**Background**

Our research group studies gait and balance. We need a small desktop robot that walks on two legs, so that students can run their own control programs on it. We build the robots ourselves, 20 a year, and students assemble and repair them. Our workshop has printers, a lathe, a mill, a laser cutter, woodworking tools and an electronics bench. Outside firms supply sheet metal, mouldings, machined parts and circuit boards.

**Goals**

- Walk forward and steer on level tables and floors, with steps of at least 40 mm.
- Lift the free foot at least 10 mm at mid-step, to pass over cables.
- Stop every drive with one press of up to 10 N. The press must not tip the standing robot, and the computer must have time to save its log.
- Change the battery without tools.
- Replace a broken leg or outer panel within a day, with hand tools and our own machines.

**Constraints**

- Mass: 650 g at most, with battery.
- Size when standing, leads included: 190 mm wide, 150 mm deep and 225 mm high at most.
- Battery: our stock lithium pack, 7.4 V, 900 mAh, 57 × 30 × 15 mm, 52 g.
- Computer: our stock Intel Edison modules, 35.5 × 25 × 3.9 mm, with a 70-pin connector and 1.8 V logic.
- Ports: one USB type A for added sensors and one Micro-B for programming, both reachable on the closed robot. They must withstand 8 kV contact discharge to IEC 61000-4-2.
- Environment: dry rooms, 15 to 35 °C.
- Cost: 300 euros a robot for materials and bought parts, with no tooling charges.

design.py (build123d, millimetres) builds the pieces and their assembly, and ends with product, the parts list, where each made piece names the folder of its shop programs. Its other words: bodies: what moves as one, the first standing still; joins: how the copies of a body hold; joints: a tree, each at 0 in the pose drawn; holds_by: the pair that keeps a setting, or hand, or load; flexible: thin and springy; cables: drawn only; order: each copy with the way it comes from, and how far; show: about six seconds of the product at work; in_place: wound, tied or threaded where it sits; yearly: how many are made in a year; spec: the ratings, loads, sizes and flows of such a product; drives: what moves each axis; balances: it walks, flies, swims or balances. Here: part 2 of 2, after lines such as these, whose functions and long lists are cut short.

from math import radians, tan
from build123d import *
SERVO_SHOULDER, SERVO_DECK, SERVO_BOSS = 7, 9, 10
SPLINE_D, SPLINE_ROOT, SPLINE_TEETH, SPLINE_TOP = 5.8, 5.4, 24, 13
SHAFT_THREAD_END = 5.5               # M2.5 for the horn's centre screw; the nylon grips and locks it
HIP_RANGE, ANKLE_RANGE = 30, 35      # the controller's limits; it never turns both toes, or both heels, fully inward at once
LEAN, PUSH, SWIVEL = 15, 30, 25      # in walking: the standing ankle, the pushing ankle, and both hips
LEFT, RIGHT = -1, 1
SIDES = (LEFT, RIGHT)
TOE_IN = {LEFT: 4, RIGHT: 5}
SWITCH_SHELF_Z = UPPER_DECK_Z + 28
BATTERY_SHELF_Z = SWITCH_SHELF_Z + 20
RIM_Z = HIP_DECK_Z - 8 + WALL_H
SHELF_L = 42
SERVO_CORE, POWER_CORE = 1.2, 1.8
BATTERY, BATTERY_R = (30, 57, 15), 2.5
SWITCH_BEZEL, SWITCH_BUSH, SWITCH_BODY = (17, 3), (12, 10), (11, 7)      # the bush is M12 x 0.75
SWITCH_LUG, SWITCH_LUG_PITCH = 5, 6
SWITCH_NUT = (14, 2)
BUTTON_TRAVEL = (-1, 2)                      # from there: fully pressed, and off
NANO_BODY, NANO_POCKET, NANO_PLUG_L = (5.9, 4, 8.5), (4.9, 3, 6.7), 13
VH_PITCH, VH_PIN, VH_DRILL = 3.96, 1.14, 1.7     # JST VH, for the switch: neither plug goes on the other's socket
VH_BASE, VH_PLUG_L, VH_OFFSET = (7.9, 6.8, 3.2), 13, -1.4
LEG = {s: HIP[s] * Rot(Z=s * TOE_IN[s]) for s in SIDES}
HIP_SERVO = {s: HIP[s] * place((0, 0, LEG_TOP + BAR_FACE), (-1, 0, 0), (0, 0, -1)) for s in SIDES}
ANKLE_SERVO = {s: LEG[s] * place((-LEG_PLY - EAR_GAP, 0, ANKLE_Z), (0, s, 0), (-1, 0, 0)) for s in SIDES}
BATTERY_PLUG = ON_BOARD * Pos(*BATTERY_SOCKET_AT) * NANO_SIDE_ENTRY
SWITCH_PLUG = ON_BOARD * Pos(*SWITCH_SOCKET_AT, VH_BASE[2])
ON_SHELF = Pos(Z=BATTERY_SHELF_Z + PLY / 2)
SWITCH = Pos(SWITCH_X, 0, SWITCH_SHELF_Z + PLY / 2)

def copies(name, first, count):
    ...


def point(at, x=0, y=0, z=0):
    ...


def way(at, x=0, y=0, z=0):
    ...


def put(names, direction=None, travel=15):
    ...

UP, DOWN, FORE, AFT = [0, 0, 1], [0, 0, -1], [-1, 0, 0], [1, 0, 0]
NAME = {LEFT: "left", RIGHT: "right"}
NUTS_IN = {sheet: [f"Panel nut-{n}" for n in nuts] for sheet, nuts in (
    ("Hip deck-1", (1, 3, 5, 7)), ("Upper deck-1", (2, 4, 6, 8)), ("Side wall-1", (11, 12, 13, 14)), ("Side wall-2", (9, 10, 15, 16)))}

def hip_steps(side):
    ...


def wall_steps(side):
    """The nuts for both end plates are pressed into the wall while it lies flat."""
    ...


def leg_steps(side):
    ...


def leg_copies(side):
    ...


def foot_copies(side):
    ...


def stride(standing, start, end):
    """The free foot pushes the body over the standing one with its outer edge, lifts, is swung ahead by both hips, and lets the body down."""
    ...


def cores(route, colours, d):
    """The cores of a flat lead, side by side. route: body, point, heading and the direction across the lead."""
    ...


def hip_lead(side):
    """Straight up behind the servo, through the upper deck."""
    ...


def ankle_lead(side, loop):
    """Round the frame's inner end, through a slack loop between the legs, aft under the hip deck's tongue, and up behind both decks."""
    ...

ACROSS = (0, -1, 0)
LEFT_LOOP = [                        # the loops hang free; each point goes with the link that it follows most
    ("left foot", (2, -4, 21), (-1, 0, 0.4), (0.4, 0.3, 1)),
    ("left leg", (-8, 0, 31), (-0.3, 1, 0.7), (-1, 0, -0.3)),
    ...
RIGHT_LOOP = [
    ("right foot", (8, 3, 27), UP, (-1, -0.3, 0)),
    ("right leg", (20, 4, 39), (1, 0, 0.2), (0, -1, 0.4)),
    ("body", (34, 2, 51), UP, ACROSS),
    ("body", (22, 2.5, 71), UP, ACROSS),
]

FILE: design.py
BATTERY_LEAD = [                     # it leaves the pack's corner, beside the post
    ("body", point(ON_SHELF, -12, -BATTERY[1] / 2, BATTERY[2] / 2), (0, -1, 0), UP),
    ("body", (-20, -37, BATTERY_SHELF_Z + 10), (-1, 0, 0.3), UP),
    ("body", (-29, -32, BATTERY_SHELF_Z + 19), (0, 0.6, 1), (1, 0.3, -0.2)),
    ("body", (-22, -25, RIM_Z), (1, 0.55, 0.9), (0.6, 0, -0.7)),
    ("body", (10, -7, RIM_Z + 11), (1, 0.55, 0), (0.3, -0.6, -1)),
    ("body", (36, 6, RIM_Z + 7), (1, 0.45, -0.3), (0.3, -1, -0.4)),
    ("body", point(BATTERY_PLUG, z=NANO_PLUG_L), (0.8, 0.3, -1), ACROSS),
]


def switch_wire(lug):
    """Soldered to one lug and sleeved, led aft under the shelf, and crimped into one way of the switch plug."""
    plug = point(SWITCH_PLUG, -lug * VH_PITCH / 2, 0, VH_PLUG_L)
    return cores([
        ("body", point(SWITCH, 1, lug * SWITCH_LUG_PITCH / 2, 1.5 - SWITCH_BUSH[1] - SWITCH_BODY[1] - SWITCH_LUG), AFT, UP),
        ("body", (0, 21 + lug, SWITCH_SHELF_Z - 7), (1, 0.3, 0.1), UP),
        ("body", (SHELF_L / 2 - 2, 25 + lug, SWITCH_SHELF_Z - 5), (1, 0.3, 0.15), UP),
        ("body", (SHELF_L / 2 + 6, 31 + lug, SWITCH_SHELF_Z + 5), (0, 0.3, 1), ACROSS),
        ("body", (SHELF_L / 2 + 6, plug[1], plug[2] - 8), UP, ACROSS),
        ("body", plug, AFT, UP),
    ], ("red",), POWER_CORE)


def plywood(folder):
    return {"folder": folder, "material": "plywood", "finish": "plywood"}


def bought(name, finish, material, grams):
    return {"bought": name, "finish": finish, "material": material, "grams": grams}


SERVO = "Hitec HS-425BB standard servo, 4.8 to 6 V, 0.8 A stalled, 0.32 N m"
STALL = 0.32                         # N m at 4.8 V
PUSH_SWITCH = "latching push-button switch, 12 mm, on-off, 12 V 6 A"
SOLDERED = ["Module socket-1", "USB socket-1", "Device socket-1", "Battery socket-1", "Switch socket-1", *copies("Servo header", 1, 4)]

product = {
    "name": "Plywood biped",
    "yearly": 20,
    "pieces": {
        "Front plate": plywood("front_plate"),
        "Rear plate": plywood("rear_plate"),
        "Side wall": plywood("side_wall"),
        "Hip deck": plywood("hip_deck"),
        "Upper deck": plywood("upper_deck"),
        "Cross member": plywood("cross_member"),
        "Shelf post": plywood("shelf_post"),
        "Battery shelf": plywood("battery_shelf"),
        "Switch shelf": plywood("switch_shelf"),
        "Leg plate": plywood("leg_plate"),
        "Corner block": plywood("corner_block"),
        "Ankle frame": plywood("ankle_frame"),
        "Foot": plywood("foot"),
        "Carrier board": {"folder": "carrier_board", "material": "FR4", "finish": "green plastic"},
        "Servo case": bought(SERVO, "black plastic", "ABS", 43.5),
        "Servo output": {**bought(SERVO, "white plastic", "PA6", 2),
                         "threads": [{"male": False, "d": 2.5, "pitch": 0.45, "from": [0, 0, SPLINE_TOP], "to": [0, 0, SHAFT_THREAD_END]}]},
        "Straight horn": bought("straight glass-filled nylon servo horn 30 x 5 mm, 24 teeth", "white plastic", "PA6-GF30", 1.5),
        "Arm horn": bought("single-arm glass-filled nylon servo horn 32 x 5 mm, 24 teeth", "white plastic", "PA6-GF30", 1.7),
        "Grommet": bought("rubber servo grommet", "black rubber", "rubber", 0.1),
        "Eyelet": bought("brass servo eyelet for M3", "brass", "brass C260", 0.15),
        "Shaft screw": {"bought": "ISO7380 M2.5x8"},     # at a hip, its key passes the slot of the leg plate
        "Horn screw": {"bought": "TAPPING 2.2x13"},
        "Horn spacer": bought("nylon spacer 6 x 2.4 x 3", "#e8dfc0 plastic", "PA6", 0.1),
        "Panel screw": {"bought": "ISO7380 M3x12", "finish": "stainless steel"},
        "Hip screw": {"bought": "ISO7380 M3x14", "finish": "stainless steel"},
        "Board screw": {"bought": "ISO7380 M3x14", "finish": "stainless steel"},
        "Ankle screw": {"bought": "ISO7380 M3x20", "finish": "stainless steel"},
        "Panel nut": {"bought": "ISO4032 M3"},           # all plain nuts are set with medium threadlocker
        "Hip nut": {"bought": "ISO10511 M3"},
        "Board nut": {"bought": "ISO10511 M3"},
        "Ankle nut": {"bought": "ISO10511 M3"},
        "Board spacer": bought("nylon spacer 6 x 3.4 x 4", "#e8dfc0 plastic", "PA6", 0.1),
        "Edison module": bought("Intel Edison compute module with Wi-Fi, 3.3 V 0.6 A", "stainless steel", "FR4", 5),
        "Module socket": bought("Hirose DF40HC(3.0)-70DS-0.4V socket", "black plastic", "PBT-GF30", 0.1),
        "Module spacer": bought("nylon spacer 4 x 2.2 x 3", "#e8dfc0 plastic", "PA6", 0.03),
        "Module screw": {"bought": "ISO7045 M2x8"},
        "Module nut": {"bought": "ISO4032 M2"},
        "USB socket": bought("USB 2.0 type A socket, right angle", "stainless steel", "brass C260", 2),
        "Device socket": bought("USB 2.0 Micro-B socket, right angle", "stainless steel", "brass C260", 0.3),
        "Battery socket": bought("Molex Nano-Fit socket, right angle, 2 pins, 6.5 A", "white plastic", "PA6", 0.4),
        "Battery plug": bought("Molex Nano-Fit keyed plug, 2 pins, 6.5 A", "white plastic", "PA6", 0.3),
        "Switch socket": bought("JST B2P-VH socket, 7 A", "white plastic", "PA6", 0.6),
        "Switch plug": bought("JST VHR-2N keyed plug, 7 A", "white plastic", "PA6", 0.7),
        "Servo header": bought("Molex KK 254 keyed header, 3 pins, 4 A", "white plastic", "PA6", 0.4),
        "Servo plug": bought("Molex KK 254 keyed plug, 3 pins, 4 A", "black plastic", "PA6", 0.4),
        "Battery": bought("lithium polymer battery 2S 7.4 V 900 mAh, with a built-in 6 A protection circuit that balances the cells and reads their thermistor",
                          "#27406e plastic", "PVC", 52),
        "Lead tie": bought("nylon cable tie 2.5 x 100", "white plastic", "PA6", 0.1),
        "Battery strap": {**bought("hook-and-loop strap 12 x 125", "black fabric", "fabric", 1), "flexible": True},
        "Power switch": {**bought(PUSH_SWITCH, "black plastic", "PA6", 4),
                         "threads": [{"male": True, "d": SWITCH_BUSH[0], "pitch": 0.75, "from": [0, 0, 0], "to": [0, 0, -SWITCH_BUSH[1]]}]},
        "Switch button": bought(PUSH_SWITCH, "red plastic", "PA6", 0.5),
        "Switch nut": {**bought("panel nut M12 x 0.75, 14 across flats", "chrome", "brass C360", 1),
                       "threads": [{"male": False, "d": SWITCH_BUSH[0], "pitch": 0.75, "from": [0, 0, 0], "to": [0, 0, SWITCH_NUT[1]]}]},
    },
    "bodies": {
        "body": ["Hip deck-1"],
        **{f"{NAME[s]} leg": leg_copies(s) for s in SIDES},
        **{f"{NAME[s]} foot": foot_copies(s) for s in SIDES},
        "button": ["Switch button-1"],
    },
    "joins": [
        # Wood glue, on faces that are sanded free of the laser's char.
        *[[f"{part}-{n}", f"{part}-{n + 1}", "glue"] for part in ("Leg plate", "Ankle frame") for n in (1, 3)],
        *[[f"{part}-{n}", f"{other}-{(n + 1) // 2}", "glue"] for part, other in (("Leg plate", "Corner block"), ("Ankle frame", "Foot")) for n in range(1, 5)],
        *[[post, sheet, "glue"] for post in copies("Shelf post", 1, 2) for sheet in ("Upper deck-1", "Switch shelf-1", "Battery shelf-1")],
        *[[nut, sheet, "press"] for sheet, nuts in NUTS_IN.items() for nut in nuts],
        *[[part, "Carrier board-1", "solder"] for part in SOLDERED],
        # A plug holds by its spring contacts and its lock, and comes off by hand
        *[[f"Servo plug-{n}", f"Servo header-{n}", "press"] for n in range(1, 5)],
        ["Battery plug-1", "Battery socket-1", "press"],
        ["Switch plug-1", "Switch socket-1", "press"],
        ["Lead tie-1", "Hip deck-1", "tie"],
        # The strap has no knot: it closes on its own hooks, on top of the battery
        ["Battery strap-1", "Battery shelf-1", "tie"],
        ["Battery strap-1", "Battery-1", "tie"],
    ],
    "joints": [
        *[{"name": f"{NAME[s]} hip", "type": "hinge", "on": "body", "moves": f"{NAME[s]} leg", "at": point(HIP_SERVO[s], z=SERVO_DECK), "axis": UP,
           "range": [-HIP_RANGE - s * TOE_IN[s], HIP_RANGE - s * TOE_IN[s]]} for s in SIDES],
        *[{"name": f"{NAME[s]} ankle", "type": "hinge", "on": f"{NAME[s]} leg", "moves": f"{NAME[s]} foot", "at": point(ANKLE_SERVO[s], z=SERVO_DECK),
           "axis": way(LEG[s], x=1), "range": [-ANKLE_RANGE, ANKLE_RANGE]} for s in SIDES],
        {"name": "stop button", "type": "slide", "on": "body", "moves": "button", "at": point(SWITCH), "axis": UP, "range": list(BUTTON_TRAVEL),
         "holds_by": ["Power switch-1", "Switch button-1"]},
    ],
    # A servo bears a third of its stall torque for long, and runs 60 degrees in 0.21 s without load.
    "drives": [
        {"joint": joint, "by": [f"Servo case-{n}", f"Servo output-{n}"], "rated": round(STALL / 3, 3), "peak": STALL, "speed": 285, "brake": False}
        for n, joint in enumerate(("left hip", "right hip", "left ankle", "right ankle"), 1)
    ],
    "balances": True,
    # Battery rail, 8.4 to 6.4 V: battery, red and black lead (20 AWG), J1 (6.5 A), 5 A fuse in a holder, Q1 against reversed poles.
    #   Four stalled servos (16 W), the USB socket (2.5 W) and the Edison (2 W) draw 3.2 A at 7.4 V and 3.9 A at 6.4 V, losses included.
    #   The battery is unplugged, unstrapped and lifted straight out of the open top, and charged at 8.4 V through the same plug.
    # Servo rail, 5 V 5 A from U1, whose supply runs through J2 (7 A) and the push-button switch. That is the stop: it cuts all four drives.
    #   U1 also drops out at 6.4 V, and stays off below 7.3 V. Headers J3 left hip, J4 left ankle, J5 right ankle and J6 right hip take
    #   0.8 A each when stalled, each through its own 1.1 A resettable fuse; the type A socket J7 takes 0.5 A through one of 0.75 A.
    # Logic rail, 3.3 V 2 A from U2, ahead of the switch: the Edison, its lamp, the USB selector U4, and the buffer U3 for its four pulse outputs.
    #   R20 to R23 hold U3's inputs low until the Edison drives them, so the servos stay limp while it boots or is flashed.
    #   The switch starts U2, and the Edison's own 1.8 V keeps it on. An input tells the Edison that the servo rail is down, after a stop
    #   or on a flat battery; it then shuts down in order, and its 1.8 V lets U2 go.
    # A computer on the Micro-B socket J8 makes the Edison a USB device, to be flashed; its power and recovery buttons are on the board.
    #   At each USB socket a TVS array, U5 at J7 and U6 at J8, clamps both data lines and the 5 V line to ground.
    # Each servo holds its own driver and potentiometer and has no brake; its lead is black ground, red 5 V, yellow pulse,
    #   cut to length and crimped into a keyed plug. Its cores are drawn side by side up to that plug
    "cables": [
        *hip_lead(LEFT), *hip_lead(RIGHT), *ankle_lead(LEFT, LEFT_LOOP), *ankle_lead(RIGHT, RIGHT_LOOP),
        *cores(BATTERY_LEAD, ("red", "black"), POWER_CORE), *switch_wire(-1), *switch_wire(1),
    ],
    "order": [
        put("Hip deck-1"), put(NUTS_IN["Hip deck-1"], UP),
        *hip_steps(LEFT), *hip_steps(RIGHT),
        put(copies("Cross member", 1, 2), UP),
        {"group": "upper deck", "steps": [put("Upper deck-1"), put(NUTS_IN["Upper deck-1"], UP)]},
        put("@upper deck", UP),
        put(copies("Shelf post", 1, 2), UP),
        {"group": "switch shelf", "steps": [
            put("Switch shelf-1"), put(["Power switch-1", "Switch button-1"], UP, 30), put("Switch nut-1", DOWN, 25),
        ]},
        put("@switch shelf", UP, 60), put("Battery shelf-1", UP, 25),
        *wall_steps(LEFT), *wall_steps(RIGHT),               # before the posts' glue has set
        *leg_steps(LEFT), *leg_steps(RIGHT),
        {"put": ["Lead tie-1"], "in_place": "tied"},         # closed loosely round the leads, slipped over the tongue from the open rear, and pulled tight
        put("Battery-1", UP, 35),
        {"put": ["Battery strap-1"], "in_place": "wound"},   # while front and rear are open
        {"group": "board", "steps": [
            put("Carrier board-1"), put(SOLDERED, FORE), put(copies("Module spacer", 1, 2), FORE), put("Edison module-1", FORE),
            put(copies("Module screw", 1, 2), FORE), put(copies("Module nut", 1, 2), AFT),
        ]},
        {"group": "back", "steps": [
            put("Rear plate-1"), put(copies("Board screw", 1, 4), AFT), put(copies("Board spacer", 1, 4), FORE),
            put("@board", FORE), put(copies("Board nut", 1, 4), FORE),
        ]},
        put("@back", AFT, 30), put(copies("Panel screw", 13, 4), AFT),
        {"put": copies("Servo plug", 1, 4), "path": [[-10, 0, 0], [0, 0, 65]]},
        {"put": ["Switch plug-1"], "path": [[-10, 0, 0], [0, 0, 25]]},
        put("Front plate-1", FORE), put(copies("Panel screw", 9, 4), FORE),
        put("Battery plug-1", UP),
    ],
    "show": [*stride(RIGHT, 0, SWIVEL), *stride(LEFT, SWIVEL, -SWIVEL), *stride(RIGHT, -SWIVEL, 0)],
    # The mass is an estimate from the volumes of the wood and the bought parts.
    "spec": {"grams": 550, "volts": 7.4,
             "loads": [*[{"joint": f"{NAME[s]} {joint}", "newton_metres": STALL} for s in SIDES for joint in ("hip", "ankle")],
                       {"on": "Power switch-1", "newtons": 10, "way": DOWN, "at": point(SWITCH, z=SWITCH_BEZEL[1])}]},
}
